Subject: crankshaft welding machine for our branch workshops

We recondition diesel engines and build the equipment for our own branches. We need a crankshaft welding machine: a kind of lathe that turns a worn crankshaft slowly and builds up its journals by submerged arc, ready for regrinding. Plan for 25 a year.

The cranks weigh up to 150 kg, are 550 to 1,350 mm long and swing up to 500 mm about the journal being welded. Journals are 65 to 150 mm in diameter, and rod journals lie up to 90 mm off the main axis. Once gripped, a crank should stay gripped until its last journal is done. Each journal should run true within 0.5 mm, and its surface should pass the arc at 400 to 700 mm/min.

Our weld procedures use 1.6 mm wire on 300 mm spools of 15 kg (bore 50.5, width 100 to 103), at up to 220 A and 30 V. The branches have 230 V single-phase sockets of 50 A. Loose flux has to be collected and used again at the machine, and its dust gets everywhere. We have lost bearings to welding current before, so none may pass through them. A badly balanced crank must not get loose, and nothing may start by itself after a stop or a power cut.

The bay is 3.8 m long and 1.8 m deep, under a beam at 2.7 m. Our trucks lift 1,300 kg.

Our works cuts, folds, welds, machines and paints steel, and assembles electrics. Regional suppliers cast, forge, mould, extrude, grind, cut gears, harden and plate, and we buy standard drives and controls.

The designer's answer:

## What a 150 kg crank does to the machine

A main journal turns about its own axis, but a rod journal has to be followed or brought to the centre. At a throw of 90 mm the crank alone gives 150 × 9.81 × 0.09 = 132 N m of unbalance. At 400 to 700 mm/min, journals of 150 to 65 mm need 0.85 to 3.4 rpm. During loading one chuck may take the crank's whole weight while the crane steadies the far end, so I size each end for 1,500 N at the jaws.

## Move the crank, not the torch

The torch could orbit with the rod journal. It would then carry wire and flux supply round a 180 mm circle, and the flux would have to stay on a journal that rises and falls. I shift the crank instead. Each spindle carries a 444 mm slide plate with a 228 mm iron carrier, which leaves (444 − 228) / 2 = 108 mm of throw. An M16 screw moves it 2 mm a turn. The torch then always works near top centre.

Between journals the crank turns in its chuck's seat, with the jaws tight. Three M12 screws press bronze shoes on a 45 degree dovetail and draw the turntable down with about 11 kN. I estimate that this holds 300 N m, still to be tested. A friction ring between two screws gives the fine trim.

## Balancing what has been shifted

The shifted parts of both heads weigh about 49 kg each, so 248 kg move off centre. At 90 mm that is 248 × 9.81 × 0.09 = 219 N m, nearly all that the drive can give. A counterweight is needed.

It can't swing in the headstock cabinet, which has only 143 mm above the spindle. It goes outboard of the tail spindle, where its bar sweeps a radius of 454 mm and clears the bed's way, 469 mm below the axis. That 15 mm gap can crush a hand, so a guard with an interlocked door must enclose the sweep and travel with the tailstock. Its floor has to fit into the same gap, which is to be checked. Still to be worked out are how it hangs on the tailstock, where it parts for assembly, as the bar can't pass a closed wall, and how the door switch's cable follows 1,063 mm of travel. The weight with its gibs, 33 kg at 329 mm, and the bar, 19 kg at 104 mm, make nearly 13 kg m. Less the screw lugs and knobs, this balances the full crank to a throw of 48 mm. At 90 mm about 100 N m remain for the drive.

## Turning slowly and never letting go

A 370 W worm gearmotor gives 67 N m at 29 rpm. A 15:54 chain makes this 8 rpm and 241 N m, about 225 after losses. The controller is regenerative, so it also holds back a falling crank. The 2 N m motor brake stands for 432 N m at the spindle through 216:1.

With a clutch the operator could feel the balance by hand. But even with its lever baulked by the spindle's lock pin, a strong pull could free a crank with 100 N m left. So three M6 screws bolt the chain wheel between its hub and a keyed sleeve, and three 12 mm pins carry the torque. The crank always stays on the drive and its brake. An ammeter on the cabinet's front cover shows the motor's current, and the operator shifts the counterweight until the needle swings least over a turn. How finely that shows the balance is to be tested.

Both spindles are 40 mm C45. At the collar's shoulder, 1,500 N at 249 mm and 630 N of head at 116 mm make 447 N m, or 71 MPa. Trebled for the sharp corner that is 213 MPa; normalised C45 yields at 305. In turning, with half the crank at each end, it is 124, where about 200 can be endured. The front bearings see up to about 3.5 kN; a 208 insert carries roughly 18 kN at rest. Taper rollers would need bored housings, while flange units bolt to plates that are drilled after welding.

## Keeping current out of the bearings

The work lead ends on a 300 A brush, which runs on a bronze slip ring on the head spindle. A braid bridges the slide, and the faces up to the chuck are bare. At the tail, 2 mm PET shims and insulating bushes isolate both bearings, so there is no second path through the bed. The head's bearings aren't insulated, though: between the front one and the slip ring the spindle drops about 6 mV, which can drive a little current through both. The front one needs a shim and bushes too.

## One beam under crank and carriage

The bed is a welded beam 2,305 mm long and 210 wide. With a single web it would twist easily under the column, whose weight lies behind it. A second 8 mm web, 24 mm behind the first, closes a cell of 24 × 199 mm. Its torsion constant is 4A²/Σ(s/t) = 1.7 million mm⁴, several times that of the open section. Way and upper flange are bright drawn S355, because rollers and tailstock run on them as drawn.

The C-shaped carriage surrounds the work with a throat of 350 mm radius. It runs on ten sealed cam followers. Two of them sit under the beam at the front, where the column's weight lifts the carriage, and felt wipers clear flux from the way. A 0.3 rpm gearmotor drives a 64 mm pinion, so it travels up to 60 mm/min with 560 N, where rolling needs perhaps 100. Its friction clutch slips at 19 N m and lets the operator push the carriage by hand.

The tailstock uses the same rack. Its upright is shimmed by 0 to 6 mm and set over by up to 4 mm each way, so welding errors are taken out at assembly.

## Wire and flux at the arc

The torch hangs on a 20 mm rod, with 60 mm of cross travel each way and 150 mm of lift on a gas spring. A screw against the column tilts it, which sets the arc 4 to 28 mm ahead of top centre. Feed head and torch are live and sit on phenolic laminate. The feed roll gives 2.3 N m at 20 mm radius, or 115 N on the wire.

Flux falls from the hopper through a valve to the arc, then through a slotted trough into a sump. A vacuum lifts it back between passes. Vacuum and welding are interlocked, so they never share the 50 A.

## How 25 a year are made

Frames are mostly laser-cut S235, welded and painted. The seats of spindle bearings and lock pins are finished after welding. Carriers and counterweights come from continuously cast iron bar, so they need no patterns. The handwheel, with round rim and oval spokes, is sand cast. Spindles, screw journals, bronze nuts and the slip ring are turned. Chucks, welding supply, feed head, gearmotors, bearings and vacuum are bought.

## Leads that follow the carriage

Electrode lead and control cable share a 35 mm hose on a two-armed folding boom, and a loop of suction hose follows the carriage. The speed boards are fed through the contactor, so after a stop or a power cut nothing moves until Start is pressed.

## Assembly and access

Cabinet and bed are welded as one, then drilled and painted. Drive, head spindle and welding supply go in, the carriage rolls on from the right, and the pedestal is bolted under the bed. Torch, hood and hopper follow. The tailstock is built on the bench, slid on and aligned. Covers, a lift-off hood door and a removable board tray give access later.

## Check against the brief

- Crank of 150 kg: met, at 213 MPa in the spindle's corner against 305, if the crane steadies the far end until both chucks are closed.
- Length 550 to 1,350 mm: met; 461 to 1,524 between chuck faces.
- Swing 500 mm: met; 552 under the torch plate at its lowest, 610 over the trough.
- Journals 65 to 150 mm: met; from 56 mm with 20 mm of free wire.
- Throw 90 mm: met, 108.
- One gripping: provided by indexing behind the chucks; the seat's hold under load is to be tested.
- True within 0.5 mm: to be tested, above all with the carriage at mid-bed, where its column twists the beam most. That twist has to be worked out before release.
- Surface speed: the top end is met, with 8 rpm against 3.4; at 0.85 rpm the motor runs at a tenth of its speed, to be tested. If it turns unevenly, the gear must be slower.
- 220 A, 30 V and the spools: current and spools met; the supply is rated for 250 A at 35 V, and with its limit it still gives 220 A at 32 V. That leaves 30 V only if leads and brush take no more than the 2 V I allow, to be measured.
- Socket: not shown, as losses and power factor are still assumed; the full 11 kW would be 48 A even at a power factor of 1, which leaves almost no margin. So I order the supply with its voltage limited to 32 V, and the feed board's top speed is set and sealed where 20 mm of free wire draws 220 A. With no less free wire, steady welding then takes at most 11 − 8.75 + 7.04 = 9.29 kW. With a power factor of 0.9, which it must reach, that makes 45 A, to be tested. A shorter free wire draws more; at the supply's rated 250 A it would be 11 − 8.75 + 8 = 10.25 kW, or 49.5 A. The maker must confirm both, or the supply needs power factor correction.
- Flux reuse: provided; recovery to be tested.
- Flux dust: followers are sealed and the supply's intake is filtered, but offset screws and rack lie open; their covers are to be worked out.
- Current: not met until the front head bearing is insulated.
- Restart: provided for; to be tested.
- Loose crank: met at the drive, which can't be parted by hand; its brake stands for 432 N m, against 219 N m with no counterweight at all. The hold of the chuck's jaws is to be worked out, and that of its seat is to be tested.
- Counterweight's gap: not met; it can crush a hand until the guard is worked out.
- Bay: met; 3.42 × 1.57 × 2.41 m, with handles, vacuum, the counterweight's sweep and the tailstock at its right stop, and 0.38 m of length left for the guard.
- Mass: about 1,100 kg by estimate without the guard, which leaves 200 kg under the trucks' 1,300; to be weighed. Where the forks lift it is still to be settled.

Two trade-offs remain. Heavy cranks beyond 48 mm of throw are only partly balanced and lean on drive and brake. If the chain's slack then jerks the bead, the counterweight must be heavier. The 24 mm flux nozzle travels with the torch, so close to a web it must rub and bend; silicone allows that, but its life beside the hot bead is to be tested. If it is short, the nozzle must be slimmer.

The model that follows still lacks the guard and the front head bearing's insulation. I won't release it without them.

design.py (build123d, millimetres) builds the pieces and their assembly, and ends with product, the parts list, where each made piece names the folder of its shop programs. Its other words: bodies: what moves as one, the first standing still; joins: how the copies of a body hold; joints: a tree, each at 0 in the pose drawn; stops: copies that meet at the end of a range; loops: pins that close a linkage; couples: gears, screws, belts and cables; followers: pushed along until they touch; cables: drawn only; order: each copy with the way it comes from, and how far; show: about six seconds of the product at work; beside: lies by the product; carries: the load of its use; yearly: how many are made in a year; spec: the ratings, loads, sizes and flows of such a product; drives: what moves each axis; tools: tool points with their payload. Part 1 of 7:

FILE: design.py
"""Crankshaft welding machine: a welding lathe with two offset chucks and a travelling submerged-arc head."""

import math

from build123d import *


AXIS_Z = 984  # both spindles lie on y = 0 at this height
PLAY, ROUGH_PLAY = 0.1, 0.3  # between machined faces, and between rolled, cut or welded ones
PRESS, SQUEEZE = 0.03, 0.5  # dowel holes are reamed this much under size; rubber is this much larger than its seat
PITCH = {3: 0.5, 4: 0.7, 5: 0.8, 6: 1, 8: 1.25, 10: 1.5, 12: 1.75, 14: 2, 16: 2}
CLEAR = {3: 3.4, 4: 4.5, 5: 5.5, 6: 6.6, 8: 9, 10: 11, 12: 13.5}
SUNK = 0.3  # countersunk heads lie this far under the face

# Cabinet: x = 0 is its right face
CABINET_W, CABINET_HALF, CABINET_H = 610, 310, 1127
WALL, BEARING_WALL, COVER = 5, 15, 3
INSIDE_LEFT, INSIDE_RIGHT = WALL - CABINET_W, -BEARING_WALL
FRONT_Y, REAR_Y = -CABINET_HALF - WALL, CABINET_HALF + WALL
FLOOR_Z, DECK_Z, DECK_T = 71, 686, 6  # top faces of the supply's floor and of the drive deck
SUPPLY_WINDOW = (-558, -67, FLOOR_Z, 662)
SERVICE_WINDOWS = [(-565, -310, 710, 1085), (-220, -45, 905, 1085), (-220, -45, 710, 850)]
AIR_WINDOW = (-520, -90, 110, 600)
COVER_SCREWS = [(x, z) for x in (-588, -22) for z in (692, 895, 1100)] + [(-109, 877)]
TOP_RAIL = 20
TOP_RAIL_X, TOP_SCREW_Y = (INSIDE_LEFT + TOP_RAIL / 2, INSIDE_RIGHT - TOP_RAIL / 2), (-250, 250)
BADGE, BADGE_AT, BADGE_SCREW = (333, 46, 4), (-CABINET_W / 2, 1099), 155
BADGE_SCREWS = [(BADGE_AT[0] + way * BADGE_SCREW, BADGE_AT[1]) for way in (-1, 1)]
SPINDLE_METER_AT = (-480, 900)  # it shows the spindle motor's current, and so the balance
FOOT, FOOT_Y, ANCHOR = (45, 100, 8), 265, 16
GUSSET_TOP, GUSSET_FOOT, GUSSET_Y, GUSSET_T = 78, 38, 232, 8
BULKHEAD_X, BULKHEAD_FRONT, BULKHEAD_BORE = -352, -150, 104
CORD_BAR, CORD_BAR_AT = (35, 30, 205), (70, 394)
DISCONNECT, DISCONNECT_AT = (127, 228, 438), (176, 906)
DISCONNECT_SCREWS = [(y, z) for y in (-80, 80) for z in (-110, 170)]
JUNCTION, JUNCTION_AT, JUNCTION_SCREWS = (115, 115, 70), (-552, 1088), [(-25, -30), (25, -30)]
HOSE_PORT, CABLE_PORT, LEAD_PORT, DECK_PORT, METER_PORT = 44, 24, 36, 50, 16
BOOM_HOSE, GLAND, GLAND_THREAD = 35, 50, 14
HOSE_GLAND, HOSE_BEND = (55, 39), (5, 60, 45)  # flats and height; the seat, radius and angle of the elbow that aims the hose up the carriage's arm
CORD_D, CORE_D = 21, 7  # H07RN-F 3 G 10, and single cores of 10 mm2
CORD_GLAND, JUNCTION_GLAND = (-64, -DISCONNECT[2] / 2, 80), (0, -JUNCTION[1] / 2, 35)
HOSE_EXIT, CABLE_WAY = (-110, 860), (230, 796)
LEAD_PORTS, MAINS_PORT = [(-420, -272), (-262, -272)], (-400, 289)

# Welding supply, from the middle of its face's lower edge
SUPPLY_AT, SUPPLY = (-312, -235, FLOOR_Z), (474, 505, 589)
PLINTH, PLINTH_H, GRILLE, GRILLE_Z, MESH = 45, 204, (420, 157), 30, (30, 14)
SUPPLY_DIAL, SUPPLY_KNOB, SUPPLY_METERS = (146, 477), (-172, 430), [(-169, 548), (-33, 548)]
SUPPLY_TERMINALS = [(-172, 304), (-113, 314), (110, 282), (194, 311)]
SUPPLY_FITTINGS = [(20, 12, (-66, 387)), (34, 6, (-107, 486)), (10, 3, (1, 427))]  # switch, socket and screw: size, height and place
SUPPLY_BOLTS = [(x, SUPPLY[1] + 18) for x in (-150, 150)]
MAINS_BOX, MAINS_BOX_Z, MAINS_GLAND = (130, 110, 36), 360, (30, 28, 16)  # on its back, wired through the rear window once the supply is in

# Electrics on the deck
PSU_AT, PSU, PSU_SCREWS = (-525, -160), (115, 215, 30), [(x, y) for x in (-25, 25) for y in (-75, 75)]
SPINDLE_DRIVE_AT, SPINDLE_DRIVE = (-525, 45), (100, 110, 60)
CONTACTOR_AT, CONTACTOR = (-548, 205), (56, 80, 95)
TERMINALS_AT, TERMINALS = (-455, 190), (42, 110, 38)
RELAY_AT, RELAY = (-400, 110), (30, 50, 45)
LUG_OUT = 8  # from each of these units to its two screws
EARTH_AT, EARTH_LUG = (-545, 285), (12, 1.5, 24, 8, 6.5)  # the lug's palm, thickness, reach, barrel and hole; the fitter scrapes the paint off under it

# Spindles and their UCF208 flange units
SPINDLE_D, COLLAR_D, PILOT_D, PILOT_L, NOSE_CIRCLE = 40, 65, 20, 8, 45
FLANGE, FLANGE_BOLTS, FLANGE_T, FLANGE_H, SHAFT_PORT = 130, 102, 16, 51.2, 56
HEAD_X, TAIL_X = 87, 1890  # the backs of the two slide plates
COLLAR_L = HEAD_X - FLANGE_H
HEAD_SPINDLE_L, TAIL_SPINDLE_L = 490, 480
KEY_W, KEY_H, KEY_DEPTH, KEYWAY_TOP = 12, 8, 5, 23.3  # DIN 6885 for a 40 shaft
SHIM_T, INSULATING_BUSH = 2, (13, 16, 15, 26, 3)  # they insulate the tail bearings: bore, outside, length and flange
HEAD_KEY, TAIL_KEY = (321, 391), (439, 475)  # from the slide plate
TAPER, TAPER_L, END_SCREW = 1 / 10, 45, (12, 50)  # the end screw draws the counterweight's hub onto the tail spindle's cone

# Spindle drive: worm gearmotor, 08B-1 chain and a wheel bolted to a keyed sleeve
CHAIN_PITCH, CHAIN_ROLLER, CHAIN_LINKS, CHAIN_X = 12.7, 8.51, 76, -228
SMALL_TEETH, LARGE_TEETH, CHAIN_WHEEL_T = 15, 54, 6
GEARMOTOR_X, GEARMOTOR_H, GEARMOTOR_SHAFT = -135, 60, 25
GEARMOTOR_BOLTS = [(x, y) for x in (-54, 54) for y in (-40, 40)]
TENSION, NUT_PLATE = (-3, 15), (132, 104, 8)  # the gearmotor slides in slots to tension the chain
DOG_CIRCLE, DOG_D, DOG_L, DOG_OUT = 76, 12, 36, 16
HUB_D, HUB_SPIGOT, HUB_FLANGE, HUB_L = 100, 56, 10, 40
SLEEVE_D, SLEEVE_L, SLEEVE_X, SLEEVE_BOSS, SLEEVE_FLANGE, SLEEVE_SCREW = 100, 50, -281, 62, 26, 12
RING_D, RING_L, RING_X, RING_SCREW, RING_SCREW_ANGLES = 80, 45, -184.8, 10, (0, -90)
BRACKET_Z, BRACKET_T, BRACKET_Y, BRACKET_L, BRACKET_DROP = 927, 6, (-120, 135), 180, 70
BRACKET_SCREWS = [(y, BRACKET_Z - 50) for y in (-60, 90)]
BRUSH, BRUSH_X, BRUSH_SCREWS = (25, 32, 45), -153, [(x, 100) for x in (-27, 27)]

# Lock pins. A ball plunger keeps each pin at both ends of its travel
PIN_D, PIN_LEAD = 12, (4, 8)
PLUNGER_D, PLUNGER_L, PLUNGER_GAP, BALL_D, BALL_STROKE, DETENT = 8, 16, 0.4, 4.5, 1.5, 3
HEAD_PIN_Y, HEAD_PIN_Z, HEAD_PIN_TIP, HEAD_PIN_L, HEAD_PIN_D, HEAD_PIN_TRAVEL = -98, 1014, 66, 278, 20, 40
PIN_HANDLE_X, PIN_FLAG_X, PIN_HANDLE_D, PIN_HANDLE_L, KNOB_THREAD = -112, -92, 12, 130, 18
PIN_ARM, PIN_ARM_ENDS, HANDLE_SEAT, HANDLE_PIN = (25, 30), (-215, 20), 32, 9  # it brings the handle's seat up to the cover: 300 N on the knob makes 165 MPa in the handle
PIN_BUSH_D, PIN_BUSH_X, PIN_BUSH_L, HEAD_PLUNGER = 36, -45, 70, 15
PIN_LUG_X, PIN_LUG_W, PIN_LUG_T = -170, 40, 12  # a second guide, so that the long handle can't cock the pin
TAIL_PIN_Y, TAIL_PIN_TIP, TAIL_PIN_L, TAIL_PIN_D, TAIL_PIN_TRAVEL = -77, 1893, 232, 20, 25
PIN_TUBE_D, PIN_TUBE_L, TAIL_PLUNGER, TAIL_HANDLE_D, TAIL_COLLAR_D = 32, 70, 50, 8, 22

# Bed: a welded I-beam, boxed behind, with a way plate and a rack under its front flange. Flanges and way are bright drawn flats, h11.
# It is stitch-welded from both sides in turn, clamped to a table, and straightened to 0.3 over its length before the rack goes on
BED_L, BED_W, BED_Z, BED_FLANGE, WEB = 2305, 210, 298, 12, 8
REAR_WEB_Y = 24  # a second web boxes the beam, which the column's overhang would twist
WAY_Z, WAY_T, WAY_W = 515, 6, 200
UNDER_FLANGE = WAY_Z - WAY_T - BED_FLANGE
MODULE, PINION_TEETH, BACKLASH = 2, 32, 0.35
RACK_W, RACK_H, RACK_X, RACK_Y, RACK_TEETH, RACK_BAR_W = 16, 25, 40, -95, 360, 20
RACK_PITCH = math.pi * MODULE
RACK_L = RACK_TEETH * RACK_PITCH
RACK_SCREWS, RACK_SCREW_DROP = [56 + 430 * k for k in range(6)], 9
PINION_R = MODULE * PINION_TEETH / 2
PINION_Z = UNDER_FLANGE - RACK_H + MODULE - PINION_R
PINION_Y, PINION_W, PINION_L, PINION_HUB, PINION_PIN, SHAFT_D = -102, 14, 34, 40, 24, 20
PEDESTAL_X, PEDESTAL_T, LEG_FOOT_X, LEG_TOP_X = 2222, 10, (2135, 2315), (2035, BED_L)
PEDESTAL_FOOT, PEDESTAL_CAP_T, LEVELLING_Y = (200, 320, 15), 12, 132
PEDESTAL_BOLTS = [(x, y) for x in (-55, 55) for y in (-65, 65)]
BUFFER_D, BUFFER_Y, STOP_Y = 30, 65, 45

# Offset heads: z runs from the back of the slide plate toward the work, x along the slide
SLIDE_L, SLIDE_W, SLIDE_T, GRIND = 444, 179.6, 24.6, 0.2
CARRIER_L, CARRIER_W, CARRIER_T = 228, 230, 65
OFFSET, OFFSET_MOST = 47, (SLIDE_L - CARRIER_L) / 2
SCREW_Z, TUNNEL_W, TUNNEL_TOP, NUT_D, NUT_X, RETAINER_ROOM = 38, 34, 53, 30, 65, 76
GIB_W, GIB_T, GIB_Y, GIB_SCREWS, ADJUSTER_X, ADJUSTER_L = 30, 12, 102.5, (-90, -30, 30, 90), (-104, -60, 60, 104), 20
SCALE_STEP, SCALE_MARKS, TICK = 10, 11, (1, 10, 0.3)
SLIDE_STOP = (-CARRIER_L / 2 - 6.5, 60)
LUG, LUG_SCREW_Y = (20, 70, 56), 24
JOURNAL_D, SOCKET_D, SOCKET_L, SOCKET_DEPTH, KNOB_D, KNOB_L = 12, 26, 30, 18, 76, 22
OFFSET_ROD = 170
BASE_D, BASE_T, BASE_FLOOR, BASE_RECESS, BASE_CIRCLE = 212, 41, 10, 160, 190
NOTCH_W, EAR, TRIM_R, POCKET_Y, CUTTER_R = 24, 12, 95, 86, 5
STUB_D, STUB_BUSH, DRUM_D, FRICTION_D, FRICTION_T = 40, 50, 120, 156, 14
# Three screws, at 12 N m each, press shoes on the turntable's 45 degree dovetail. They draw it onto its base with 11 kN, so the seat stays shut up to 450 N m and holds the index against 300 N m
DOVETAIL_D, DOVETAIL_Z, DOVETAIL_LAND, DOVETAIL_DEPTH = 159, 25, 1.5, 10
SHOE_D, SHOE_L, SHOE_Z, SHOE_SCREW, SHOE_ANGLE = 10, 15, 31, (12, 16), 30
RETAINER_D, RETAINER_T, NECK_D, THRUST_D, THRUST_T, INDEX_MARKS = 40, 10, 25, 70, 3, 24
INDEX_SPRING = (50, 25.4, 1.25, 2.05)  # outside, bore, thickness and fitted height; 2.85 free, it keeps the turntable seated with 1330 N while the shoes are eased
WELD_LUG, CARRIER_LUG_AT, SLIDE_LUG_Y = (20, 3, 40, 13, 8.4), (-60, 45), -40  # for a braid across the head's slide
CHUCK_D, CHUCK_T, CHUCK_SPIGOT, CHUCK_RECESS, CHUCK_CIRCLE, TABLE_T = 203, 75, 160, 4, 176, 15  # plain back after DIN 6350, size 200
JAW_W, JAW_R, JAW_STEPS = 26, 15, [(28, 40), (56, 28), (83, 15)]
RING_Z = (BASE_FLOOR + DOVETAIL_Z) / 2

# Tailstock
TAIL_BASE_X, TAIL_BASE_T, APRON_Y, APRON_T = (1945, BED_L), 15, -112, 12
# The upright is set over in its slots and shimmed, from 0 to 6 at each end, until the tail spindle clocks within 0.1 of the head spindle
UPRIGHT_FOOT, UPRIGHT_SHIM, SET_OVER, FOOT_WASHER = (208, 12), (40, 3), 4, (10.5, 25, 4)
UPRIGHT_BOLTS = [(x, y) for x in (TAIL_BASE_X[0] + 15, TAIL_BASE_X[1] - 15) for y in (-78, 78)]
TAIL_GUIDE_X, TAIL_GUIDE_Y, GUIDE = (1980, 2290), (BED_W + PLAY) / 2, (20, 18.2)
TAIL_GIB_X, TAIL_GIB_T, TAIL_GIB_SCREWS, DOG_POINT = (1985, 2285), 6, (2010, 2260), (5.5, 4)
TAIL_PLATE_X, BARREL_D, BARREL_WALL = (TAIL_X + HEAD_X + SHIM_T, 2234), 90, 5
UPRIGHT_X, UPRIGHT_Z, UPRIGHT_T = 2125, (WAY_Z + TAIL_BASE_T + UPRIGHT_SHIM[1] + UPRIGHT_FOOT[1], 965), 6
UPRIGHT_HALF_X, UPRIGHT_HALF_Y = (148, 102), (98, UPRIGHT_T + math.sqrt(BARREL_D**2 / 4 - (AXIS_Z - UPRIGHT_Z[1]) ** 2))  # at the base and at the barrel
KEEPER_X, KEEPER_Y, KEEPER_T, KEEPER_SCREWS = (TAIL_GUIDE_X[0], 2170), (35, 85), 12, (25, 110, 200, 285)  # its wide part meets the stops
SERIAL_PLATE, SERIAL_AT = (48, 16, 1.5), (7, 281)
TAIL_TRAVEL = (-950, 113)  # 1524 between the chucks at the right stop
WHEEL_X, WHEEL_Y, WHEEL_D, WHEEL_RIM, WHEEL_HUB, WHEEL_HUB_L, WHEEL_TURN = 2130, -210, 346, 26, 62, 46, 20
BOSS_D, BOSS_L, BUSH_D, WHEEL_KEY = 45, 63, 24, 32
BOSS_Y, CLAMP_X, CLAMP_STUD = -BED_W / 2 - ROUGH_PLAY, 2160, 30  # the clamp stays over the bed and opposite the guide for the whole travel

# Counterweight: z runs outward from the back of its bar, x along the bar.
# It balances 150 kg of work up to a throw of 48, and 60 kg up to 75. Beyond that the drive and its brake carry the rest, 150 N m at most.
# The spindle motor's ammeter shows how much is left
BAR_X, BAR_ENDS, BAR_W = 2372, (-449, 241), 139.6
WEIGHT, WEIGHT_AT, WEIGHT_TRAVEL, WEIGHT_ROD, WEIGHT_THREAD = (210, 180, 110), -204, (-125, 294), 520, 50
WEIGHT_GIB, WEIGHT_GIB_Y, WEIGHT_GIB_SCREWS, WEIGHT_ADJUSTER_X = (35, 40), 80, (-80, -30, 30, 80), (-95, 95)
WEIGHT_STOPS = [(WEIGHT_AT + WEIGHT_TRAVEL[k] + way * (WEIGHT[0] / 2 + 6.5), 45) for k, way in ((0, -1), (1, 1))]
WEIGHT_HUB_D, WEIGHT_HUB_L, WEIGHT_HUB_CIRCLE = 80, 45, 62

# Carriage and column
CARRIAGE_X, CARRIAGE_W, SIDE_T, CARRIAGE_TRAVEL = 1470, 455, 6, (-1330, 113)
CARRIAGE_MID, BETWEEN = CARRIAGE_X + CARRIAGE_W / 2, CARRIAGE_W - 2 * SIDE_T
THROAT_Z, THROAT_R, LINER_T, LINER_FROM, LIP_Y = 965, 350, 3, 45, -222
COLUMN_FRONT, COLUMN_REAR, COLUMN_TOP, COLUMN_FRONT_T = 112, 585, 1595, 10
LIP_Z = THROAT_Z - math.sqrt(THROAT_R**2 - LIP_Y**2)
BROW_Z = THROAT_Z + math.sqrt(THROAT_R**2 - COLUMN_FRONT**2)
APRON_TOP, NOSE, CHIN, HEEL = (-232, LIP_Z), (-312, 452), (-240, 135), ((330, 135), (COLUMN_REAR, 340))
BED_WINDOW, TONGUE = (-112, 112, 244, WAY_Z + 4), (45, 112, 316, 360)
ROLLER_WALL_Y, ROLLER_WALL_T, ROLLER_WALL_Z = 107, 10, (235, 556)
ROLLER_D, ROLLER_W, ROLLER_STUD, ROLLER_X, GUIDE_X, GUIDE_LUG = 35, 18, 16, 180, 120, 44
ROLLER_SLOT, ROLLER_WASHER = (3, ROLLER_STUD + 0.2), (17, 40, 6)  # low and side rollers are set in slots
ROLLER_SPACER, HAND_HOLE = (16.5, 30, 8), (135, 285, 430, 600)  # the top rollers bear on the way with their whole width; the rear ones are set through the hole
GUIDE_Z = UNDER_FLANGE + 15.6
WIPER, WIPER_SCREWS, WIPER_SCREW_Z = (200, 26, 6), (-70, 70), WAY_Z + 16
TRAVERSE_X, TRAVERSE_BOLTS = 1720, [(x, z) for x in (-55, 55) for z in (-55, 55)]
CLUTCH_Y, DISC_D, DISC_T, OUTPUT_L, CLUTCH_PLATE_L, CLUTCH_KEY, CLUTCH_TUBE = -128, 40, 3, 80, 20, 16, (30, 4.5, 110)
CLUTCH_SPRING = (40, 20.4, 1.5, 2.1)  # 2.65 free; with the star knob screwed home two of them press with 1900 N, and the discs slip at 19 N m
LIMIT_X, LIMIT_Z, FLAG_Y, LIMIT_Y, FLAG_L = (-195, 195), 259, 91, 102, 45  # the switches run 39 under the bed, and pass 2 from the heads of the flags
DRAIN, SUMP_HALF, SUMP_Z, SPIGOT_Z, SPIGOT = (80, 160), 60, 557, 574, (25, 2, 50)
SUMP_THROAT, SUMP_RUN = 12, (78, 51)  # two plates lead the flux down to the spigot
SIDE_PORT, FLUX_HOSE = (477, 410), 32
BACK_PORT = (1780, 450)
TIE_SCREWS, TIE_MOUNT = [(-199, 644), (-258, 280), (378, 1349)], (16, 16, 14)
KNOCKOUT_D, KNOCKOUT_SLIT, KNOCKOUT_X, KNOCKOUT_ANGLE = 70, 2.5, (-119, 0, 119), 30
SHUNT_AT, SHUNT, FUSES_AT = (-187, 1150), (30, 145, 40), (-187, 1310)  # inside the column's back
BACK_WINDOW, DUCT_Z, DUCT_HALF, DUCT_DEPTH = (-165, 165, 650, 1540), (600, COLUMN_TOP), 197, 75
DUCT_SCREWS = [(x, z) for x in (-214, 214) for z in (650, 1100, 1540)]
DECK_PORTS = [(1546, y) for y in (230, 535, 465)]  # leads, suction and return all rise left of the spool, which comes off to the right
KICK, SHELF_Y, SHELF_DROOP, FLAP = (41, 131), (-342, -274, LIP_Y), 6, (110, 145)
FLAP_R, FLAP_LEAN = THROAT_R + 5, 25  # the flap leans along the throat's rim, outside the swing
TROUGH_Y, TROUGH_TOP, SWING = 218, (208, 758), 610
SCREEN, SCREEN_PITCH, SCREEN_SLOTS = (4, 140), 10, 7
TAB_X, TAB_W, TAB_DROP = 75, 77, 8  # two tabs under the trough stand in the drain

# Apron: x from the carriage's middle, y up the slope from its nose
FACE_H, FACE_SCREWS, CLEAT = 250, [(x, y) for x in (-211.5, 211.5) for y in (20, 220)], (20, 20, 30)
PANEL, PANEL_T, PANEL_RIM = (-171, 160, 35, 225), 1.5, 16
PANEL_SCREWS = [(x, y) for x in (PANEL[0] + 7, PANEL[1] - 7) for y in (PANEL[2] + 7, PANEL[3] - 7)]
POTS = [(-95, 155), (15, 150), (85, 150)]
TOGGLES, INCH = [(-135, 78), (-70, 78), (20, 78), (120, 78)], (-140, 118)  # traverse, vacuum, spindle and weld
STOP_BUTTON, START_BUTTON, LAMP = (192, 72), (188, 135), (188, 185)
TRAY_Y, TRAY_Z, BOARD_X, BOARD_Z, STANDOFF = -175, (520, 630), (-130, 130), 572, 10
TRAY_SCREWS, APRON_STRIP = [(x, z) for x in (-211.5, 211.5) for z in (540, 610)], (36, 110, 30)
BOARD, BOARD_HOLES = (110, 80, 1.6), [(x, y) for x in (-50, 50) for y in (-35, 35)]
BOARD_TERMINALS = {"supply": (-33, -34), "motor": (-14, -34), "encoder": (6, -34), "limits": (31, -34), "lamp": (-33, 34), "key": (-17, 34), "switches": (6, 34), "knob": (31, 34)}
BOARD_PEG = (2.7, (-35.5, -11.75))  # under the fuse holder
METER_BOX, METER_Y, METER_Z, METER = (125, 119, 60), 122, (1369, 1490), (80, 86, 16)
METER_BOX_SCREWS, METER_COVER_SCREWS, METER_SCREWS = (-35, 35), [(x, y) for x in (-53, 53) for y in (-50, 50)], [(-32, -34), (32, 34)]

# Torch head
CROSS_Y, CROSS_Z, CROSS_LUG_X, CROSS_TRAVEL, CROSS_ROD = 90, 1502, (1478, 1890), 60, 398
GUIDE_ROD_Z, GUIDE_ROD_D, ROD_LUG_T, HANGER_BUSH_D, HANGER_BUSH_L, HANGER_COLLAR_D, HANGER_COLLAR_L = 1630, 20, 15, 25, 110, 32, 25
CIRCLIP_GROOVE, CIRCLIP_T = (23.9, 1.3), 1.2  # DIN 471 for a 25 shaft
SADDLE, SADDLE_X, SADDLE_Y, SADDLE_Z = (45, 90, 200), 1615, 17, 1322
HANGER, HANGER_Z, SCREW_ROOM, THRUST_SCREW_Z = (45, 185), 1470, 24, (-13, 13)
NUT_ARM, NUT_ARM_ENDS, ARM_PINCH = (30, 35), (20, 26), 18  # thickness and width; beyond the screw and beyond the bush
# A shoe runs on the column's lower edge, which is left bare, and a pin in its foot keeps it there. Two knurled nuts move its screw and lock it on a lug; that sets the arc 4 to 28 ahead of top centre
TILT_AT, TILT_SCREW, TILT_NUT, TILT_TRAVEL = (1631, 1305), (8, 50), (30, 6), (-8, 5)
TILT_LUG, TILT_SHOE = (30, 12, 40, 8), (30, 24, 21, 21, 9)  # the lug's width, ends and thickness; the shoe's width, and its front, back, bottom and top
SHOE_FOOT, SHOE_PIN, SHOE_PIN_PLAY = 11, (8, 24), 0.5
LEG_Y, LEG_W, TORCH_PLATE_T, LOCK_Z, LIFT = 15, 50, 12, 1424, (-30, 120)
LEG_STOP_Z, LEG_END_Z, BRIDGE_Z, PAD_TOP = 1365, 1290, (1556, 1588), 1730
SADDLE_SCREWS = [(y, z) for y in (LEG_Y - 34, LEG_Y + 36) for z in (SADDLE_Z + 18, SADDLE_Z + 150)]
TORCH_PLATE_X = SADDLE_X + SADDLE[0] - TORCH_PLATE_T - PLAY
TORCH_X, TORCH_Y, TORCH_D, TORCH_BEND = 1680, -48, 12, (1115, 22, 36, 30)
TORCH_TOP, TIP_L = 1425, 22
CLAMP, CLAMP_AT, CLAMP_SCREWS = (45, 65, 30), (-65, 1335), (-70, -88)
POWER_CLAMP, POWER_CLAMP_T, SLIT, PINCH_Y, PINCH_L = (-10, 25, -38, 19), 10, 1.5, 12, 35  # from the torch; it takes the welding current to the tube
POWER_SCREW_AT, POWER_LUG_AT, POWER_LUG = (18, 1), (12, -25), (20, 3, 20, 13, 35)  # palm, thickness, reach, barrel and height
BARREL_TOP, TORCH_BARREL_D, OUTLET_D, OUTLET_DEPTH = 1613, 22, 15.9, 18
FEEDER_Y, FEEDER_Z, FEEDER_D, FEED_ROLL, INSULATOR_T = -28, 1635, 150, 40, 15
INLET, INLET_SOCKET, WIRE_GUIDE, WIRE_GUIDE_PATH = (18, 46, 66), 15, (8, 2), (25, 70, 110, 20)  # the feed head's inlet: diameter, foot and top; the bent tube that stands in it
INSULATOR_Y, INSULATOR_Z, NECK_ROOM, NECK_R = (-85, LEG_Y + 45), (FEEDER_Z - 45, PAD_TOP), 24, 9
SPRING_Y, SPRING_L, SPRING_STUD, SPRING_LUG = 30, 230, 14, (30, 20, 8)  # a gas spring carries the torch while its lock is open
PAD_SCREWS, FEEDER_SCREWS = [(45, 1605), (45, 1712)], [(0, 62), (-38, 56)]
FLUX_Y, FLUX_Z, FLUX_D, FLUX_BEND, UNION_L, VALVE_SCREW = -135, 1375, 18, (1082, 30, 100, 22), 90, 26
NOZZLE_D, NOZZLE_TOP, NOZZLE_LAP = 24, 1225, 30  # of silicone, so that nothing earthed comes near the live tip
FLUX_PIVOT, FLUX_SWING, FLUX_RISE, CHIN_Y = (-100, 1398), 10, 50, -98  # the tube stands parked; it swings in to its stop and slides up to the arc
SWING_SPRING = (20, 8.2, 1, 1.15)  # 1.55 free; with 1290 N it holds the swing against 3 N m
VALVE_STEM, VALVE_H = 30, 115
SPOOL_AT, SPOOL, SPOOL_HUB, POST_T = (1600, 370, 1880), (300, 103), 50, 10
AXLE_L, BRAKE_D, BRAKE_T, FELT_T, BRAKE_PIN, BRAKE_PIN_R = 98, 70, 4, 3, (6, 24, 10), 17  # for spools of 100 to 103, EN ISO 544
BRAKE_SPRING, BRAKE_SCREW = (18, 2, 5, 30, 22), (10, 50)  # outside, wire, coils, free and fitted length: 64 N

# Hood and hopper
HOOD_FRONT, HOOD_TOP, HOOD_R, SHEET = -188, 2210, 160, 2
HOOD_CLEAT, HOOD_CLEAT_Y, HOOD_SCREW_Y = (30, 6), (130, 570), (170, 530)
DOOR, DOOR_LAP = (-140, 540, 1660, 2045), 18
DOOR_SCREWS = [(y, z) for y in (DOOR[0] - 9, DOOR[1] + 9) for z in (DOOR[2] + 20, DOOR[3] - 20)]
KEYHOLE, DOOR_HANDLE, HANDLE_AT = (9, 10), (12, 120, 40), (200, 1860)  # the door hangs on its eased screws and lifts off
HANDLE_SCREWS = [(HANDLE_AT[0] + way * DOOR_HANDLE[1] / 2, HANDLE_AT[1]) for way in (-1, 1)]
PLATE, PLATE_Z = (343, 139, 1.5), 1905
PLATE_SCREWS = [(x, z) for x in (-164, 164) for z in (-62, 62)]
CLINCH_HOLE = 5.4
CLIP_SCREWS = [(-21, 1869), (-21, 1895)]
HOPPER_AT, HOPPER_HALF, HOPPER_Z, HOPPER_SLOPE, HOPPER_MOUTH = (1641, 64), 149, (2335, 2400), 30, 25
HOPPER_PORTS, HOPPER_PORT_Z, FILLER = (-100, -40), 2369, 120
FILLER_DEPTH = 20  # the cap is solid, so that the vacuum can't draw it in
BAFFLE_X, BAFFLE_H = -70, 90  # between the suction and the return
STAY_Y, STAY_Z, STAY_LEAN, STAY_W, STAY_T, STAY_BOSS, STAY_BLOCK = (-28, 128), 2362, 75, 20, 5, (8, 50), (20, 45)
HOOD_PORT_Y = 385

# Cable boom and flux vacuum
BOOM_L, BOOM_BAR, BOOM_END, BOOM_Y, BOOM_FEET = (1263, 1180), (20, 10), 10, 420, [(-15, 262), (1445, 345)]
STRAP_X, STRAP_AXIS = (480, 1020), (-27, 20)
VACUUM_AT, VACUUM_D, VACUUM_INLET, STAND = (750, 940), 345, 740, (230, 260, 170, 6)
DRUM_FOOT, DRUM_SEAM, DRUM_RIM, DRUM_SCREWS, DRUM_LATCHES = 95, 275, 500, (160, 260), (-132, -12, 108)
CUFF = (85, 205, 50)  # from the drum's axis, length and diameter
STAND_ANCHORS = [(x, 0) for x in (-142, 142)]
STAND_SCREWS = [(x, y) for x in (-75, 75) for y in (-75, 75)]
PLUG_AT = (-800, 450, 26)

RIGHT, LEFT, BACK, FORE, UP, DOWN = (1, 0, 0), (-1, 0, 0), (0, 1, 0), (0, -1, 0), (0, 0, 1), (0, 0, -1)
CUT = Mode.SUBTRACT


# Places

def aim(at, way, across=None):
    """The place at a point whose z points that way."""
    return Plane(origin=at, z_dir=way, x_dir=across).location


def side(x, y=0, z=0):
    """For what is drawn in y and z and grows to the right."""
    return aim((x, y, z), RIGHT, BACK)


def front(y, x=0, z=0):
    """For what is drawn in x and z and grows toward the operator."""
    return aim((x, y, z), FORE, RIGHT)


def slope(at, run, across=RIGHT):
    """For a leaning plate: y runs up it."""
    return aim(at, Vector(across).cross(Vector(run)), across)


def circle(d, count, start=0):
    return [(d / 2 * math.cos(a), d / 2 * math.sin(a)) for a in (math.radians(start + 360 * k / count) for k in range(count))]


def square(pitch):
    return [(x, y) for x in (-pitch / 2, pitch / 2) for y in (-pitch / 2, pitch / 2)]


def shifted(points, x, y):
    return [(x + a, y + b) for a, b in points]


def radial(r, angle, z):
    """A place on a round face, looking outward."""
    return Rot(0, 0, angle) * aim((r, 0, z), RIGHT)


# Features, for use inside a sketch or a part

def area(x0, x1, y0, y1, r=0, mode=Mode.ADD):
    with Locations(((x0 + x1) / 2, (y0 + y1) / 2)):
        RectangleRounded(x1 - x0, y1 - y0, r, mode=mode) if r else Rectangle(x1 - x0, y1 - y0, mode=mode)


def discs(d, points, mode=Mode.ADD):
    with Locations(*points):
        Circle(d / 2, mode=mode)


def holes(d, points):
    discs(d, points, CUT)


def slots(travel, width, points):
    """Along y."""
    with Locations(*points):
        SlotCenterToCenter(travel, width, rotation=90, mode=CUT)


def outlined(runs):
    """A face inside lines (start, end) and arcs (start, middle, end)."""
    add(Face(Wire([Edge.make_line(*run) if len(run) == 2 else Edge.make_three_point_arc(*run) for run in runs])))


def block(x0, x1, y0, y1, z0, z1, mode=Mode.ADD):
    with Locations((x0, y0, z0)):
        Box(x1 - x0, y1 - y0, z1 - z0, align=Align.MIN, mode=mode)


def boss(d, height, *places, mode=Mode.ADD):
    with Locations(*(places or [Pos()])):
        Cylinder(d / 2, height, align=(Align.CENTER, Align.CENTER, Align.MIN), mode=mode)


def drilled(d, depth, *places):
    with Locations(*places):
        Cylinder(d / 2, depth, align=(Align.CENTER, Align.CENTER, Align.MAX), mode=CUT)


def tapped(d, depth, *places):
    """A blind thread, with three pitches of core hole under it."""
    drilled(d, depth, *places)
    drilled(round(d - PITCH[d] + 0.001, 1), depth + 3 * PITCH[d], *places)


def countersunk(d, depth, *places):
    """For an ISO 10642 screw."""
    with Locations(*places):
        CounterSinkHole(CLEAR[d] / 2, 1.12 * d + SUNK, depth, 90)


def turned(*points, mode=Mode.ADD):
    """A half section of (diameter, z) corners, revolved about z."""
    with BuildSketch(Plane.XZ, mode=Mode.PRIVATE) as half:
        Polygon(*[(d / 2, z) for d, z in points], align=None)
    revolve(half.sketch, Axis.Z, mode=mode)


def ring(outer, inner, z0, z1, edge=0.5):
    turned((inner, z0 + edge), (inner + 2 * edge, z0), (outer - 2 * edge, z0), (outer, z0 + edge), (outer, z1 - edge), (outer - 2 * edge, z1), (inner + 2 * edge, z1), (inner, z1 - edge))


def bar(w, h, length, start=0):
    block(-w / 2, w / 2, -h / 2, h / 2, start, start + length)


def tube(d, wall, length):
    boss(d, length)
    boss(d - 2 * wall, length, mode=CUT)


def fold_line(corners, radii, t):
    """The middle of a folded sheet as runs: (start, end) for a flat, (start, middle, end, inner radius, angle) for a bend."""
    points, runs = [Vector(*p) for p in corners], []
    last = points[0]
    for a, b, c, r in zip(points, points[1:], points[2:], radii):
        u, v = (b - a).normalized(), (c - b).normalized()
        turn, mid = math.atan2(u.cross(v).Z, u.dot(v)), r + t / 2
        back = mid * math.tan(abs(turn) / 2)
        crown = b + (v - u).normalized() * (mid / math.cos(turn / 2) - mid)
        runs += [(last, b - u * back), (b - u * back, crown, b + v * back, r, math.degrees(turn))]
        last = b + v * back
    return runs + [(last, points[-1])]


def roll_line(radius, t, start, end):
    """The middle of a sheet rolled about the origin, anticlockwise between two angles; radius is the inside."""
    return [(*(Vector(radius + t / 2, 0).rotate(Axis.Z, a) for a in (start, (start + end) / 2, end)), radius, end - start)]


def folded(runs, t, z0, z1):
    with BuildSketch(Plane.XY.offset(z0), mode=Mode.PRIVATE) as section:
        with BuildLine():
            for skin in (t / 2, -t / 2):
                tips = []
                for run in runs:
                    path = Edge.make_line(*run) if len(run) == 2 else Edge.make_three_point_arc(*run[:3])
                    a, b, c = (path @ k + (path % k).rotate(Axis.Z, 90) * skin for k in (0, 0.5, 1))
                    Line(a, c) if len(run) == 2 else ThreePointArc(a, b, c)
                    tips += [a, c]
                if skin < 0:
                    Line(first[0], tips[0])
                    Line(first[-1], tips[-1])
                first = tips
        make_face()
    extrude(section.sketch, z1 - z0, dir=UP)


def bent_tube(d, wall, straight, angle, radius, end):
    """A tube that runs down z and then bends toward +y."""
    with BuildLine(Plane.YZ, mode=Mode.PRIVATE) as path:
        first = Line((0, 0), (0, -straight))
        arc = JernArc(first @ 1, first % 1, radius, angle)
        Line(arc @ 1, arc @ 1 + (arc % 1) * end)
    with BuildSketch(mode=Mode.PRIVATE) as section:
        Circle(d / 2)
        Circle(d / 2 - wall, mode=CUT)
    sweep(section.sketch, path.wire())


def tube_end(straight, angle, radius, end):
    """The far end of such a tube, looking out of it."""
    a = math.radians(angle)
    return aim((0, radius * (1 - math.cos(a)) + end * math.sin(a), -straight - radius * math.sin(a) - end * math.cos(a)), (0, math.sin(a), -math.cos(a)))


def sprocket_radius(teeth):
    return CHAIN_PITCH / 2 / math.sin(math.pi / teeth)


def chain_centres():
    """The distance between the sprockets at which the chain closes."""
    c = CHAIN_PITCH * CHAIN_LINKS / 4
    for _ in range(30):
        a = math.asin((sprocket_radius(SMALL_TEETH) - sprocket_radius(LARGE_TEETH)) / c)
        c += CHAIN_PITCH / 2 * (CHAIN_LINKS - 2 * c * math.cos(a) / CHAIN_PITCH - SMALL_TEETH * (0.5 + a / math.pi) - LARGE_TEETH * (0.5 - a / math.pi))
    return c


def chain_pins():
    """The chain's pins, with the small sprocket at the origin and the large one on +x."""
    r1, r2, c = sprocket_radius(SMALL_TEETH), sprocket_radius(LARGE_TEETH), chain_centres()
    a = math.asin((r1 - r2) / c)
    run, wrap, pins = c * math.cos(a) / CHAIN_PITCH, LARGE_TEETH * (0.5 - a / math.pi), []
    for s in range(CHAIN_LINKS):
        if s < run:
            pins.append(Vector(r1 * math.sin(a), r1 * math.cos(a)) + Vector(math.cos(a), -math.sin(a)) * s * CHAIN_PITCH)
        elif s < run + wrap:
            pins.append(Vector(c, 0) + Vector(0, r2).rotate(Axis.Z, -math.degrees(a) - (s - run) * 360 / LARGE_TEETH))
        elif s < 2 * run + wrap:
            pins.append(Vector(c + r2 * math.sin(a), -r2 * math.cos(a)) - Vector(math.cos(a), math.sin(a)) * (s - run - wrap) * CHAIN_PITCH)
        else:
            pins.append(Vector(0, -r1).rotate(Axis.Z, math.degrees(a) - (s - 2 * run - wrap) * 360 / SMALL_TEETH))
    return pins


def sprocket_teeth(teeth):
    """Adds the ISO 606 outline to a sketch, with a roller seat on +x."""
    seat, flank, p = 0.505 * CHAIN_ROLLER + 0.1, 0.12 * CHAIN_ROLLER * (teeth + 2), sprocket_radius(teeth)
    span, tips = math.radians(65 - 45 / teeth), p + 2.6
    edge = Vector(p - seat * math.cos(span), seat * math.sin(span))
    centre = Vector(p - (seat + flank) * math.cos(span), (seat + flank) * math.sin(span))
    way = math.atan2(centre.Y, centre.X) - math.acos((centre.length**2 + tips**2 - flank**2) / (2 * centre.length * tips))
    tip = Vector(tips * math.cos(way), tips * math.sin(way))
    middle = centre + ((edge + tip) / 2 - centre).normalized() * flank
    low = lambda v: Vector(v.X, -v.Y)
    gap = [(low(tip), low(middle), low(edge)), (low(edge), Vector(p - seat, 0), edge), (edge, middle, tip), (tip, low(tip).rotate(Axis.Z, 360 / teeth))]
    outlined([[v.rotate(Axis.Z, 360 * k / teeth) for v in run] for k in range(teeth) for run in gap])


GEARMOTOR_Z = DECK_Z + GEARMOTOR_H
GEARMOTOR_Y = math.sqrt(chain_centres() ** 2 - (AXIS_Z - GEARMOTOR_Z) ** 2)
FLANGE_HOLES = shifted(square(FLANGE_BOLTS), 0, AXIS_Z)
GUSSET_RUN = Vector(0, GUSSET_Y - BED_W / 2, BED_Z - FOOT[2])
FACE_RUN, KICK_RUN = Vector(0, APRON_TOP[0] - NOSE[0], APRON_TOP[1] - NOSE[1]), Vector(0, NOSE[0] - CHIN[0], NOSE[1] - CHIN[1])
HEEL_RUN = Vector(0, HEEL[1][0] - HEEL[0][0], HEEL[1][1] - HEEL[0][1])
UPRIGHT_H = UPRIGHT_Z[1] - UPRIGHT_Z[0]
UPRIGHT_LEAN_X, UPRIGHT_LEAN_Y = (math.atan2(a - b, UPRIGHT_H) for a, b in (UPRIGHT_HALF_X, UPRIGHT_HALF_Y))
TROUGH_Z = THROAT_Z - math.sqrt(THROAT_R**2 - TROUGH_Y**2)
TROUGH_HALF_ANGLE = math.degrees(math.asin(TROUGH_Y / THROAT_R))
HOPPER_DROP = (HOPPER_HALF - HOPPER_MOUTH) / math.tan(math.radians(HOPPER_SLOPE))
HOOD_MOUTH = HOPPER_HALF - (HOPPER_Z[0] - HOOD_TOP) * math.tan(math.radians(HOPPER_SLOPE)) + 4  # half the opening for the hopper
PANEL_HALF = (HOPPER_HALF - SHEET - 0.25, HOPPER_MOUTH - SHEET + 0.15)  # the hopper's panels meet at their inner edges, for an outside corner weld
HOPPER_PORT_X = [HOPPER_AT[0] + x for x in HOPPER_PORTS]

# Folded and rolled sheets, by their middle lines
BRACKET_FOLD = fold_line([(-BRACKET_L, -BRACKET_T / 2), (-BRACKET_T / 2, -BRACKET_T / 2), (-BRACKET_T / 2, -BRACKET_DROP)], [8], BRACKET_T)
LINER_ROLL = roll_line(THROAT_R, LINER_T, -90 - math.degrees(math.asin(-LIP_Y / THROAT_R)), LINER_FROM)
TROUGH_ROLL = roll_line(THROAT_R - LINER_T, LINER_T, -90 - TROUGH_HALF_ANGLE, -90 + TROUGH_HALF_ANGLE)
SUMP_TOP = THROAT_Z - math.sqrt((THROAT_R + LINER_T) ** 2 - (SUMP_HALF - SHEET / 2) ** 2) - SUMP_Z
SUMP_FOLD = fold_line([(-SUMP_HALF, SUMP_TOP), (-SUMP_HALF, 0), (SUMP_HALF, 0), (SUMP_HALF, SUMP_TOP)], [SHEET] * 2, SHEET)
SHELF_FOLD = fold_line([(SHELF_Y[2], COVER / 2), (SHELF_Y[1], COVER / 2), (SHELF_Y[0], COVER / 2 + (SHELF_Y[0] - SHELF_Y[1]) * math.tan(math.radians(SHELF_DROOP)))], [COVER], COVER)
DUCT_FOLD = fold_line([(-CARRIAGE_W / 2, SHEET / 2), (-DUCT_HALF, SHEET / 2), (-DUCT_HALF, DUCT_DEPTH), (DUCT_HALF, DUCT_DEPTH), (DUCT_HALF, SHEET / 2), (CARRIAGE_W / 2, SHEET / 2)], [SHEET] * 4, SHEET)
HOOD_FOLD = fold_line([(HOOD_FRONT + SHEET / 2, COLUMN_TOP), (HOOD_FRONT + SHEET / 2, HOOD_TOP - SHEET / 2), (COLUMN_REAR - SHEET / 2, HOOD_TOP - SHEET / 2), (COLUMN_REAR - SHEET / 2, COLUMN_TOP)], [SHEET, HOOD_R - SHEET], SHEET)
HOPPER_FOLD = fold_line([(HOPPER_HALF - SHEET / 2, HOPPER_Z[1] - HOPPER_Z[0]), (HOPPER_HALF - SHEET / 2, 0), (HOPPER_MOUTH - SHEET / 2, -HOPPER_DROP)], [SHEET], SHEET)
STAND_FOLD = fold_line([(-STAND[0] / 2 - 50, STAND[3] / 2), (-STAND[0] / 2, STAND[3] / 2), (-STAND[0] / 2, STAND[2] - STAND[3] / 2), (STAND[0] / 2, STAND[2] - STAND[3] / 2), (STAND[0] / 2, STAND[3] / 2), (STAND[0] / 2 + 50, STAND[3] / 2)], [8] * 4, STAND[3])


# Cabinet

def make_right_wall():
    with BuildPart() as wall:
        with BuildSketch():
            area(-CABINET_HALF, CABINET_HALF, 0, CABINET_H)
            holes(SHAFT_PORT, [(0, AXIS_Z)])
            holes(14, FLANGE_HOLES)
            holes(PIN_BUSH_D + 0.4, [(HEAD_PIN_Y, HEAD_PIN_Z)])
            holes(8, BRACKET_SCREWS)
        extrude(amount=BEARING_WALL)
    return wall.part


def make_left_wall():
    with BuildPart() as wall:
        with BuildSketch():
            area(-CABINET_HALF, CABINET_HALF, 0, CABINET_H)
            holes(CLEAR[6], shifted(DISCONNECT_SCREWS, *DISCONNECT_AT))
            holes(CABLE_PORT, [DISCONNECT_AT])
        extrude(amount=WALL)
    return wall.part


def make_front_frame():
    with BuildPart() as frame:
        with BuildSketch():
            area(-CABINET_W, 0, 0, CABINET_H)
            for window in (SUPPLY_WINDOW, *SERVICE_WINDOWS):
                area(*window, 3, CUT)
            holes(5, COVER_SCREWS)
            holes(7, BADGE_SCREWS)
        extrude(amount=WALL)
    return frame.part


def make_rear_wall():
    with BuildPart() as wall:
        with BuildSketch():
            area(-CABINET_W, 0, 0, CABINET_H)
            area(*AIR_WINDOW, 20, CUT)
            holes(GLAND + 0.3, [HOSE_EXIT])
            holes(CABLE_PORT, [JUNCTION_AT])
            holes(CLEAR[6], shifted(JUNCTION_SCREWS, *JUNCTION_AT))
        extrude(amount=WALL)
    return wall.part


def make_supply_floor():
    with BuildPart() as floor:
        with BuildSketch():
            area(INSIDE_LEFT, INSIDE_RIGHT, -CABINET_HALF, CABINET_HALF)
            holes(6, shifted(SUPPLY_BOLTS, *SUPPLY_AT[:2]))
        extrude(amount=DECK_T)
    return floor.part


def unit_screws(size):
    return [(0, way * (size[1] / 2 + LUG_OUT)) for way in (-1, 1)]


DECK_UNIT_SCREWS = [p for at, size in ((SPINDLE_DRIVE_AT, SPINDLE_DRIVE), (CONTACTOR_AT, CONTACTOR), (TERMINALS_AT, TERMINALS), (RELAY_AT, RELAY)) for p in shifted(unit_screws(size), *at)]

def make_drive_deck():
    with BuildPart() as deck:
        with BuildSketch():
            area(INSIDE_LEFT, INSIDE_RIGHT, -CABINET_HALF, CABINET_HALF)
            slots(TENSION[1] - TENSION[0], CLEAR[8], shifted(GEARMOTOR_BOLTS, GEARMOTOR_X, GEARMOTOR_Y + sum(TENSION) / 2))
            holes(CLEAR[4], shifted(PSU_SCREWS, *PSU_AT))
            holes(4, DECK_UNIT_SCREWS)
            holes(6, [EARTH_AT])
            holes(LEAD_PORT, LEAD_PORTS)
            holes(CABLE_PORT, [MAINS_PORT])
        extrude(amount=DECK_T)
    return deck.part


def make_nut_plate():
    with BuildPart() as plate:
        with BuildSketch():
            RectangleRounded(*NUT_PLATE[:2], 6)
            holes(8, GEARMOTOR_BOLTS)
        extrude(amount=NUT_PLATE[2])
    return plate.part


def make_bulkhead():
    with BuildPart() as bulkhead:
        with BuildSketch():
            Polygon((BULKHEAD_FRONT, DECK_Z), (CABINET_HALF, DECK_Z), (CABINET_HALF, AXIS_Z + 90), (-90, AXIS_Z + 90), (-90, AXIS_Z - 90), align=None)
            holes(BULKHEAD_BORE, [(0, AXIS_Z)])
            holes(14, FLANGE_HOLES)
            holes(90, [CABLE_WAY])
        extrude(amount=BEARING_WALL)
    return bulkhead.part


def make_top_rail():
    with BuildPart() as rail:
        bar(TOP_RAIL, TOP_RAIL, 2 * CABINET_HALF, -CABINET_HALF)
        drilled(6, TOP_RAIL, *[aim((0, TOP_RAIL / 2, y), BACK) for y in TOP_SCREW_Y])
    return rail.part


def make_foot():
    with BuildPart() as foot:
        with BuildSketch():
            Rectangle(*FOOT[:2])
            holes(ANCHOR, [(0, 0)])
        extrude(amount=FOOT[2])
    return foot.part


def make_gusset():
    with BuildPart() as gusset:
        with BuildSketch():
            Polygon((0, 2), (GUSSET_FOOT, 2), (GUSSET_TOP, GUSSET_RUN.length - 2), (0, GUSSET_RUN.length - 2), align=None)
        extrude(amount=GUSSET_T)
    return gusset.part


def make_cord_bar():
    w, h, length = CORD_BAR
    with BuildPart() as rest:
        bar(w, h, length)
        block(3 - w / 2, w / 2 - 3, 3 - h / 2, h / 2 - 3, 0, length, CUT)
    return rest.part


def make_front_cover():
    with BuildPart() as cover:
        with BuildSketch():
            area(-CABINET_W, 0, SUPPLY_WINDOW[3], CABINET_H)
            holes(61, [SPINDLE_METER_AT])
            holes(CLEAR[4], shifted(METER_SCREWS, *SPINDLE_METER_AT))
            with Locations((PIN_HANDLE_X + HEAD_PIN_TRAVEL / 2, HEAD_PIN_Z)):
                SlotOverall(HEAD_PIN_TRAVEL + PIN_HANDLE_D, PIN_HANDLE_D + 2, mode=CUT)
            holes(CLEAR[5], COVER_SCREWS)
            holes(3, BADGE_SCREWS)
        extrude(amount=COVER)
    return cover.part


def make_top_cover():
    with BuildPart() as cover:
        with BuildSketch():
            area(-CABINET_W, 0, FRONT_Y - COVER, REAR_Y, 2)
            holes(CLEAR[6], [(x, y) for x in TOP_RAIL_X for y in TOP_SCREW_Y])
        extrude(amount=COVER)
    return cover.part


def make_badge():
    with BuildPart() as badge:
        with BuildSketch():
            RectangleRounded(*BADGE[:2], 2)
            holes(3.6, [(-BADGE_SCREW, 0), (BADGE_SCREW, 0)])
        extrude(amount=BADGE[2])
    return badge.part


# Bed

def make_lower_flange():
    with BuildPart() as flange:
        bar(BED_W, BED_FLANGE, BED_L)
        drilled(CLEAR[12], BED_FLANGE, *[aim((y, BED_FLANGE / 2, PEDESTAL_X + x), BACK) for x, y in PEDESTAL_BOLTS])
        drilled(8, BED_FLANGE, *[aim((BUFFER_Y, BED_FLANGE / 2, x), BACK) for x in BUFFER_X])
        drilled(12, BED_FLANGE, *[aim((FLAG_Y, BED_FLANGE / 2, x), BACK) for x in FLAG_X])
    return flange.part


BUFFER_X = (CARRIAGE_X + CARRIAGE_TRAVEL[0] - BUFFER_D / 2, CARRIAGE_X + CARRIAGE_W + CARRIAGE_TRAVEL[1] + BUFFER_D / 2)
FLAG_X = [CARRIAGE_MID + LIMIT_X[k] + CARRIAGE_TRAVEL[k] + way * 5 for k, way in ((0, 1), (1, -1))]  # the limit switches see these screws
TAIL_STOP_X = (KEEPER_X[0] + TAIL_TRAVEL[0] - 8, KEEPER_X[1] + TAIL_TRAVEL[1] + 8)
WEB_H = UNDER_FLANGE - BED_Z - BED_FLANGE


def make_upper_flange():
    with BuildPart() as flange:
        bar(BED_W, BED_FLANGE, BED_L)
        drilled(10, BED_FLANGE, *[aim((STOP_Y, BED_FLANGE / 2, x), BACK) for x in TAIL_STOP_X])
    return flange.part


def make_web():
    with BuildPart() as web:
        with BuildSketch():
            area(0, BED_L, 0, WEB_H)
        extrude(amount=WEB)
    return web.part


def make_way():
    with BuildPart() as way:
        bar(WAY_W, WAY_T, BED_L)
    return way.part


def make_rack_bar():
    with BuildPart() as backing:
        bar(RACK_BAR_W, RACK_H, RACK_L)
        drilled(6, RACK_BAR_W, *[aim((-RACK_BAR_W / 2, RACK_H / 2 - RACK_SCREW_DROP, x), LEFT) for x in RACK_SCREWS])
    return backing.part


def make_rack():
    """Module 2, 20 degrees; the teeth point to -y."""
    flank, pitch_line, half = math.tan(math.radians(20)), MODULE - RACK_H / 2, RACK_PITCH / 4 + BACKLASH / 2
    gap = [(pitch_line + y, way * (half - y * flank)) for y, way in ((-MODULE, -1), (1.25 * MODULE, -1), (1.25 * MODULE, 1), (-MODULE, 1))]
    teeth = [(y, z + (k + 0.5) * RACK_PITCH) for k in range(RACK_TEETH) for y, z in gap]
    with BuildPart() as rack:
        with BuildSketch(Plane.YZ.offset(-RACK_W / 2)):
            add(Face(Wire.make_polygon([(RACK_H / 2, 0), (RACK_H / 2, RACK_L), (-RACK_H / 2, RACK_L), *teeth[::-1], (-RACK_H / 2, 0)])))
        extrude(amount=RACK_W, dir=RIGHT)
        screws = [aim((-RACK_W / 2, RACK_H / 2 - RACK_SCREW_DROP, x), LEFT) for x in RACK_SCREWS]
        countersunk(6, RACK_W, *screws)
        drilled(7, RACK_W, *screws)  # ISO 273 coarse, as they lie far apart
    return rack.part


def make_pinion():
    """Module 2, 20 degrees, with a tooth on +x."""
    pressure = math.radians(20)
    base, root, tip = PINION_R * math.cos(pressure), PINION_R - 1.25 * MODULE, PINION_R + MODULE
    involute = lambda r: math.tan(a := math.acos(min(base / r, 1))) - a
    half = lambda r: (RACK_PITCH / 2 - BACKLASH) / 2 / PINION_R + involute(PINION_R) - involute(r)
    at = lambda r, hand: Vector(r, 0).rotate(Axis.Z, hand * math.degrees(half(r)))
    tooth = [(at(root, -1), at(base, -1)), (at(base, -1), at(PINION_R, -1), at(tip, -1)), (at(tip, -1), at(tip, 0), at(tip, 1)),
             (at(tip, 1), at(PINION_R, 1), at(base, 1)), (at(base, 1), at(root, 1)), (at(root, 1), at(root, -1).rotate(Axis.Z, 360 / PINION_TEETH))]
    with BuildPart() as pinion:
        with BuildSketch():
            outlined([[v.rotate(Axis.Z, 360 * k / PINION_TEETH) for v in run] for k in range(PINION_TEETH) for run in tooth])
        extrude(amount=PINION_W)
        turned((0, PINION_W), (PINION_HUB, PINION_W), (PINION_HUB, PINION_L - 1), (PINION_HUB - 2, PINION_L), (0, PINION_L))
        turned((0, 0), (SHAFT_D + 1, 0), (SHAFT_D, 0.5), (SHAFT_D, PINION_L), (0, PINION_L), mode=CUT)
        drilled(6, PINION_HUB, radial(PINION_HUB / 2, 0, PINION_PIN))
    return pinion.part


PEDESTAL_H = BED_Z - PEDESTAL_CAP_T - PEDESTAL_FOOT[2]


def make_pedestal_leg():
    with BuildPart() as leg:
        with BuildSketch():
            Polygon((LEG_FOOT_X[0], 0), (LEG_FOOT_X[1], 0), (LEG_TOP_X[1], PEDESTAL_H), (LEG_TOP_X[0], PEDESTAL_H), align=None)
        extrude(amount=PEDESTAL_T)
    return leg.part


def make_pedestal_web():
    with BuildPart() as web:
        with BuildSketch():
            area(PEDESTAL_T - BED_W / 2, BED_W / 2 - PEDESTAL_T, 0, PEDESTAL_H)
        extrude(amount=PEDESTAL_T)
    return web.part


def make_pedestal_foot():
    with BuildPart() as foot:
        with BuildSketch():
            RectangleRounded(*PEDESTAL_FOOT[:2], 5)
            holes(16, [(0, -LEVELLING_Y), (0, LEVELLING_Y)])
        extrude(amount=PEDESTAL_FOOT[2])
    return foot.part


def make_pedestal_cap():
    with BuildPart() as cap:
        with BuildSketch():
            area(*LEG_TOP_X, -BED_W / 2, BED_W / 2)
            holes(12, shifted(PEDESTAL_BOLTS, PEDESTAL_X, 0))
        extrude(amount=PEDESTAL_CAP_T)
    return cap.part


# Spindles and drive

def keyseat(w, floor, z0, z1):
    """A closed keyseat on the +x side of a shaft."""
    with BuildSketch(Plane.YZ.offset(floor), mode=Mode.PRIVATE) as seat:
        with Locations((0, (z0 + z1) / 2)):
            SlotOverall(z1 - z0, w, rotation=90)
    extrude(seat.sketch, w, dir=RIGHT, mode=CUT)


SPINDLE_SEAT = SPINDLE_D - 0.02


def spindle(length, key, end):
    """end: the corners of its rear end."""
    pilot = PILOT_D - 0.02
    with BuildPart() as shaft:
        turned((0, -length), *end, (SPINDLE_SEAT, -COLLAR_L), (COLLAR_D - 2, -COLLAR_L), (COLLAR_D, 1 - COLLAR_L), (COLLAR_D, -1), (COLLAR_D - 2, 0), (pilot, 0), (pilot, PILOT_L - 1), (pilot - 2, PILOT_L), (0, PILOT_L))
        keyseat(KEY_W, SPINDLE_D / 2 - KEY_DEPTH, -key[1], -key[0])
        tapped(10, 19, *circle(NOSE_CIRCLE, 4, 45))
    return shaft.part


def make_head_spindle():
    return spindle(HEAD_SPINDLE_L, HEAD_KEY, [(SPINDLE_SEAT - 2, -HEAD_SPINDLE_L), (SPINDLE_SEAT, 1 - HEAD_SPINDLE_L)])


def cone(z):
    """The diameter of the tail spindle's taper, this far from its end."""
    return SPINDLE_SEAT - TAPER * (TAPER_L - z)


def make_tail_spindle():
    end = -TAIL_SPINDLE_L
    with BuildPart() as shaft:
        add(spindle(TAIL_SPINDLE_L, TAIL_KEY, [(cone(1) - 2, end), (cone(1), end + 1), (SPINDLE_SEAT, end + TAPER_L)]))
        tapped(END_SCREW[0], 28, aim((0, 0, end), DOWN))
    return shaft.part


def make_chain_wheel():
    with BuildPart() as wheel:
        with BuildSketch():
            sprocket_teeth(LARGE_TEETH)
            holes(HUB_SPIGOT + 0.3, [(0, 0)])
            holes(DOG_D + PLAY, circle(DOG_CIRCLE, 3))
            holes(CLEAR[6], circle(DOG_CIRCLE, 3, 30))
            holes(36, circle(150, 6, 30))
        extrude(amount=CHAIN_WHEEL_T)
    return wheel.part


def make_wheel_hub():
    bore, nose = SPINDLE_D + 0.04, 0.2 - CHAIN_WHEEL_T
    with BuildPart() as hub:
        turned((bore, nose + 0.5), (bore + 1, nose), (HUB_SPIGOT - 1, nose), (HUB_SPIGOT, nose + 0.5), (HUB_SPIGOT, 0), (HUB_D, 0), (HUB_D, HUB_FLANGE), (HUB_SPIGOT, HUB_FLANGE), (HUB_SPIGOT, HUB_L), (bore + 1, HUB_L), (bore, HUB_L - 0.5))
        drilled(6, HUB_FLANGE, *[(x, y, HUB_FLANGE) for x, y in circle(DOG_CIRCLE, 3, 30)])
        drilled(DOG_D + 1, HUB_FLANGE, *[(x, y, HUB_FLANGE) for x, y in circle(DOG_CIRCLE, 3)])
    return hub.part
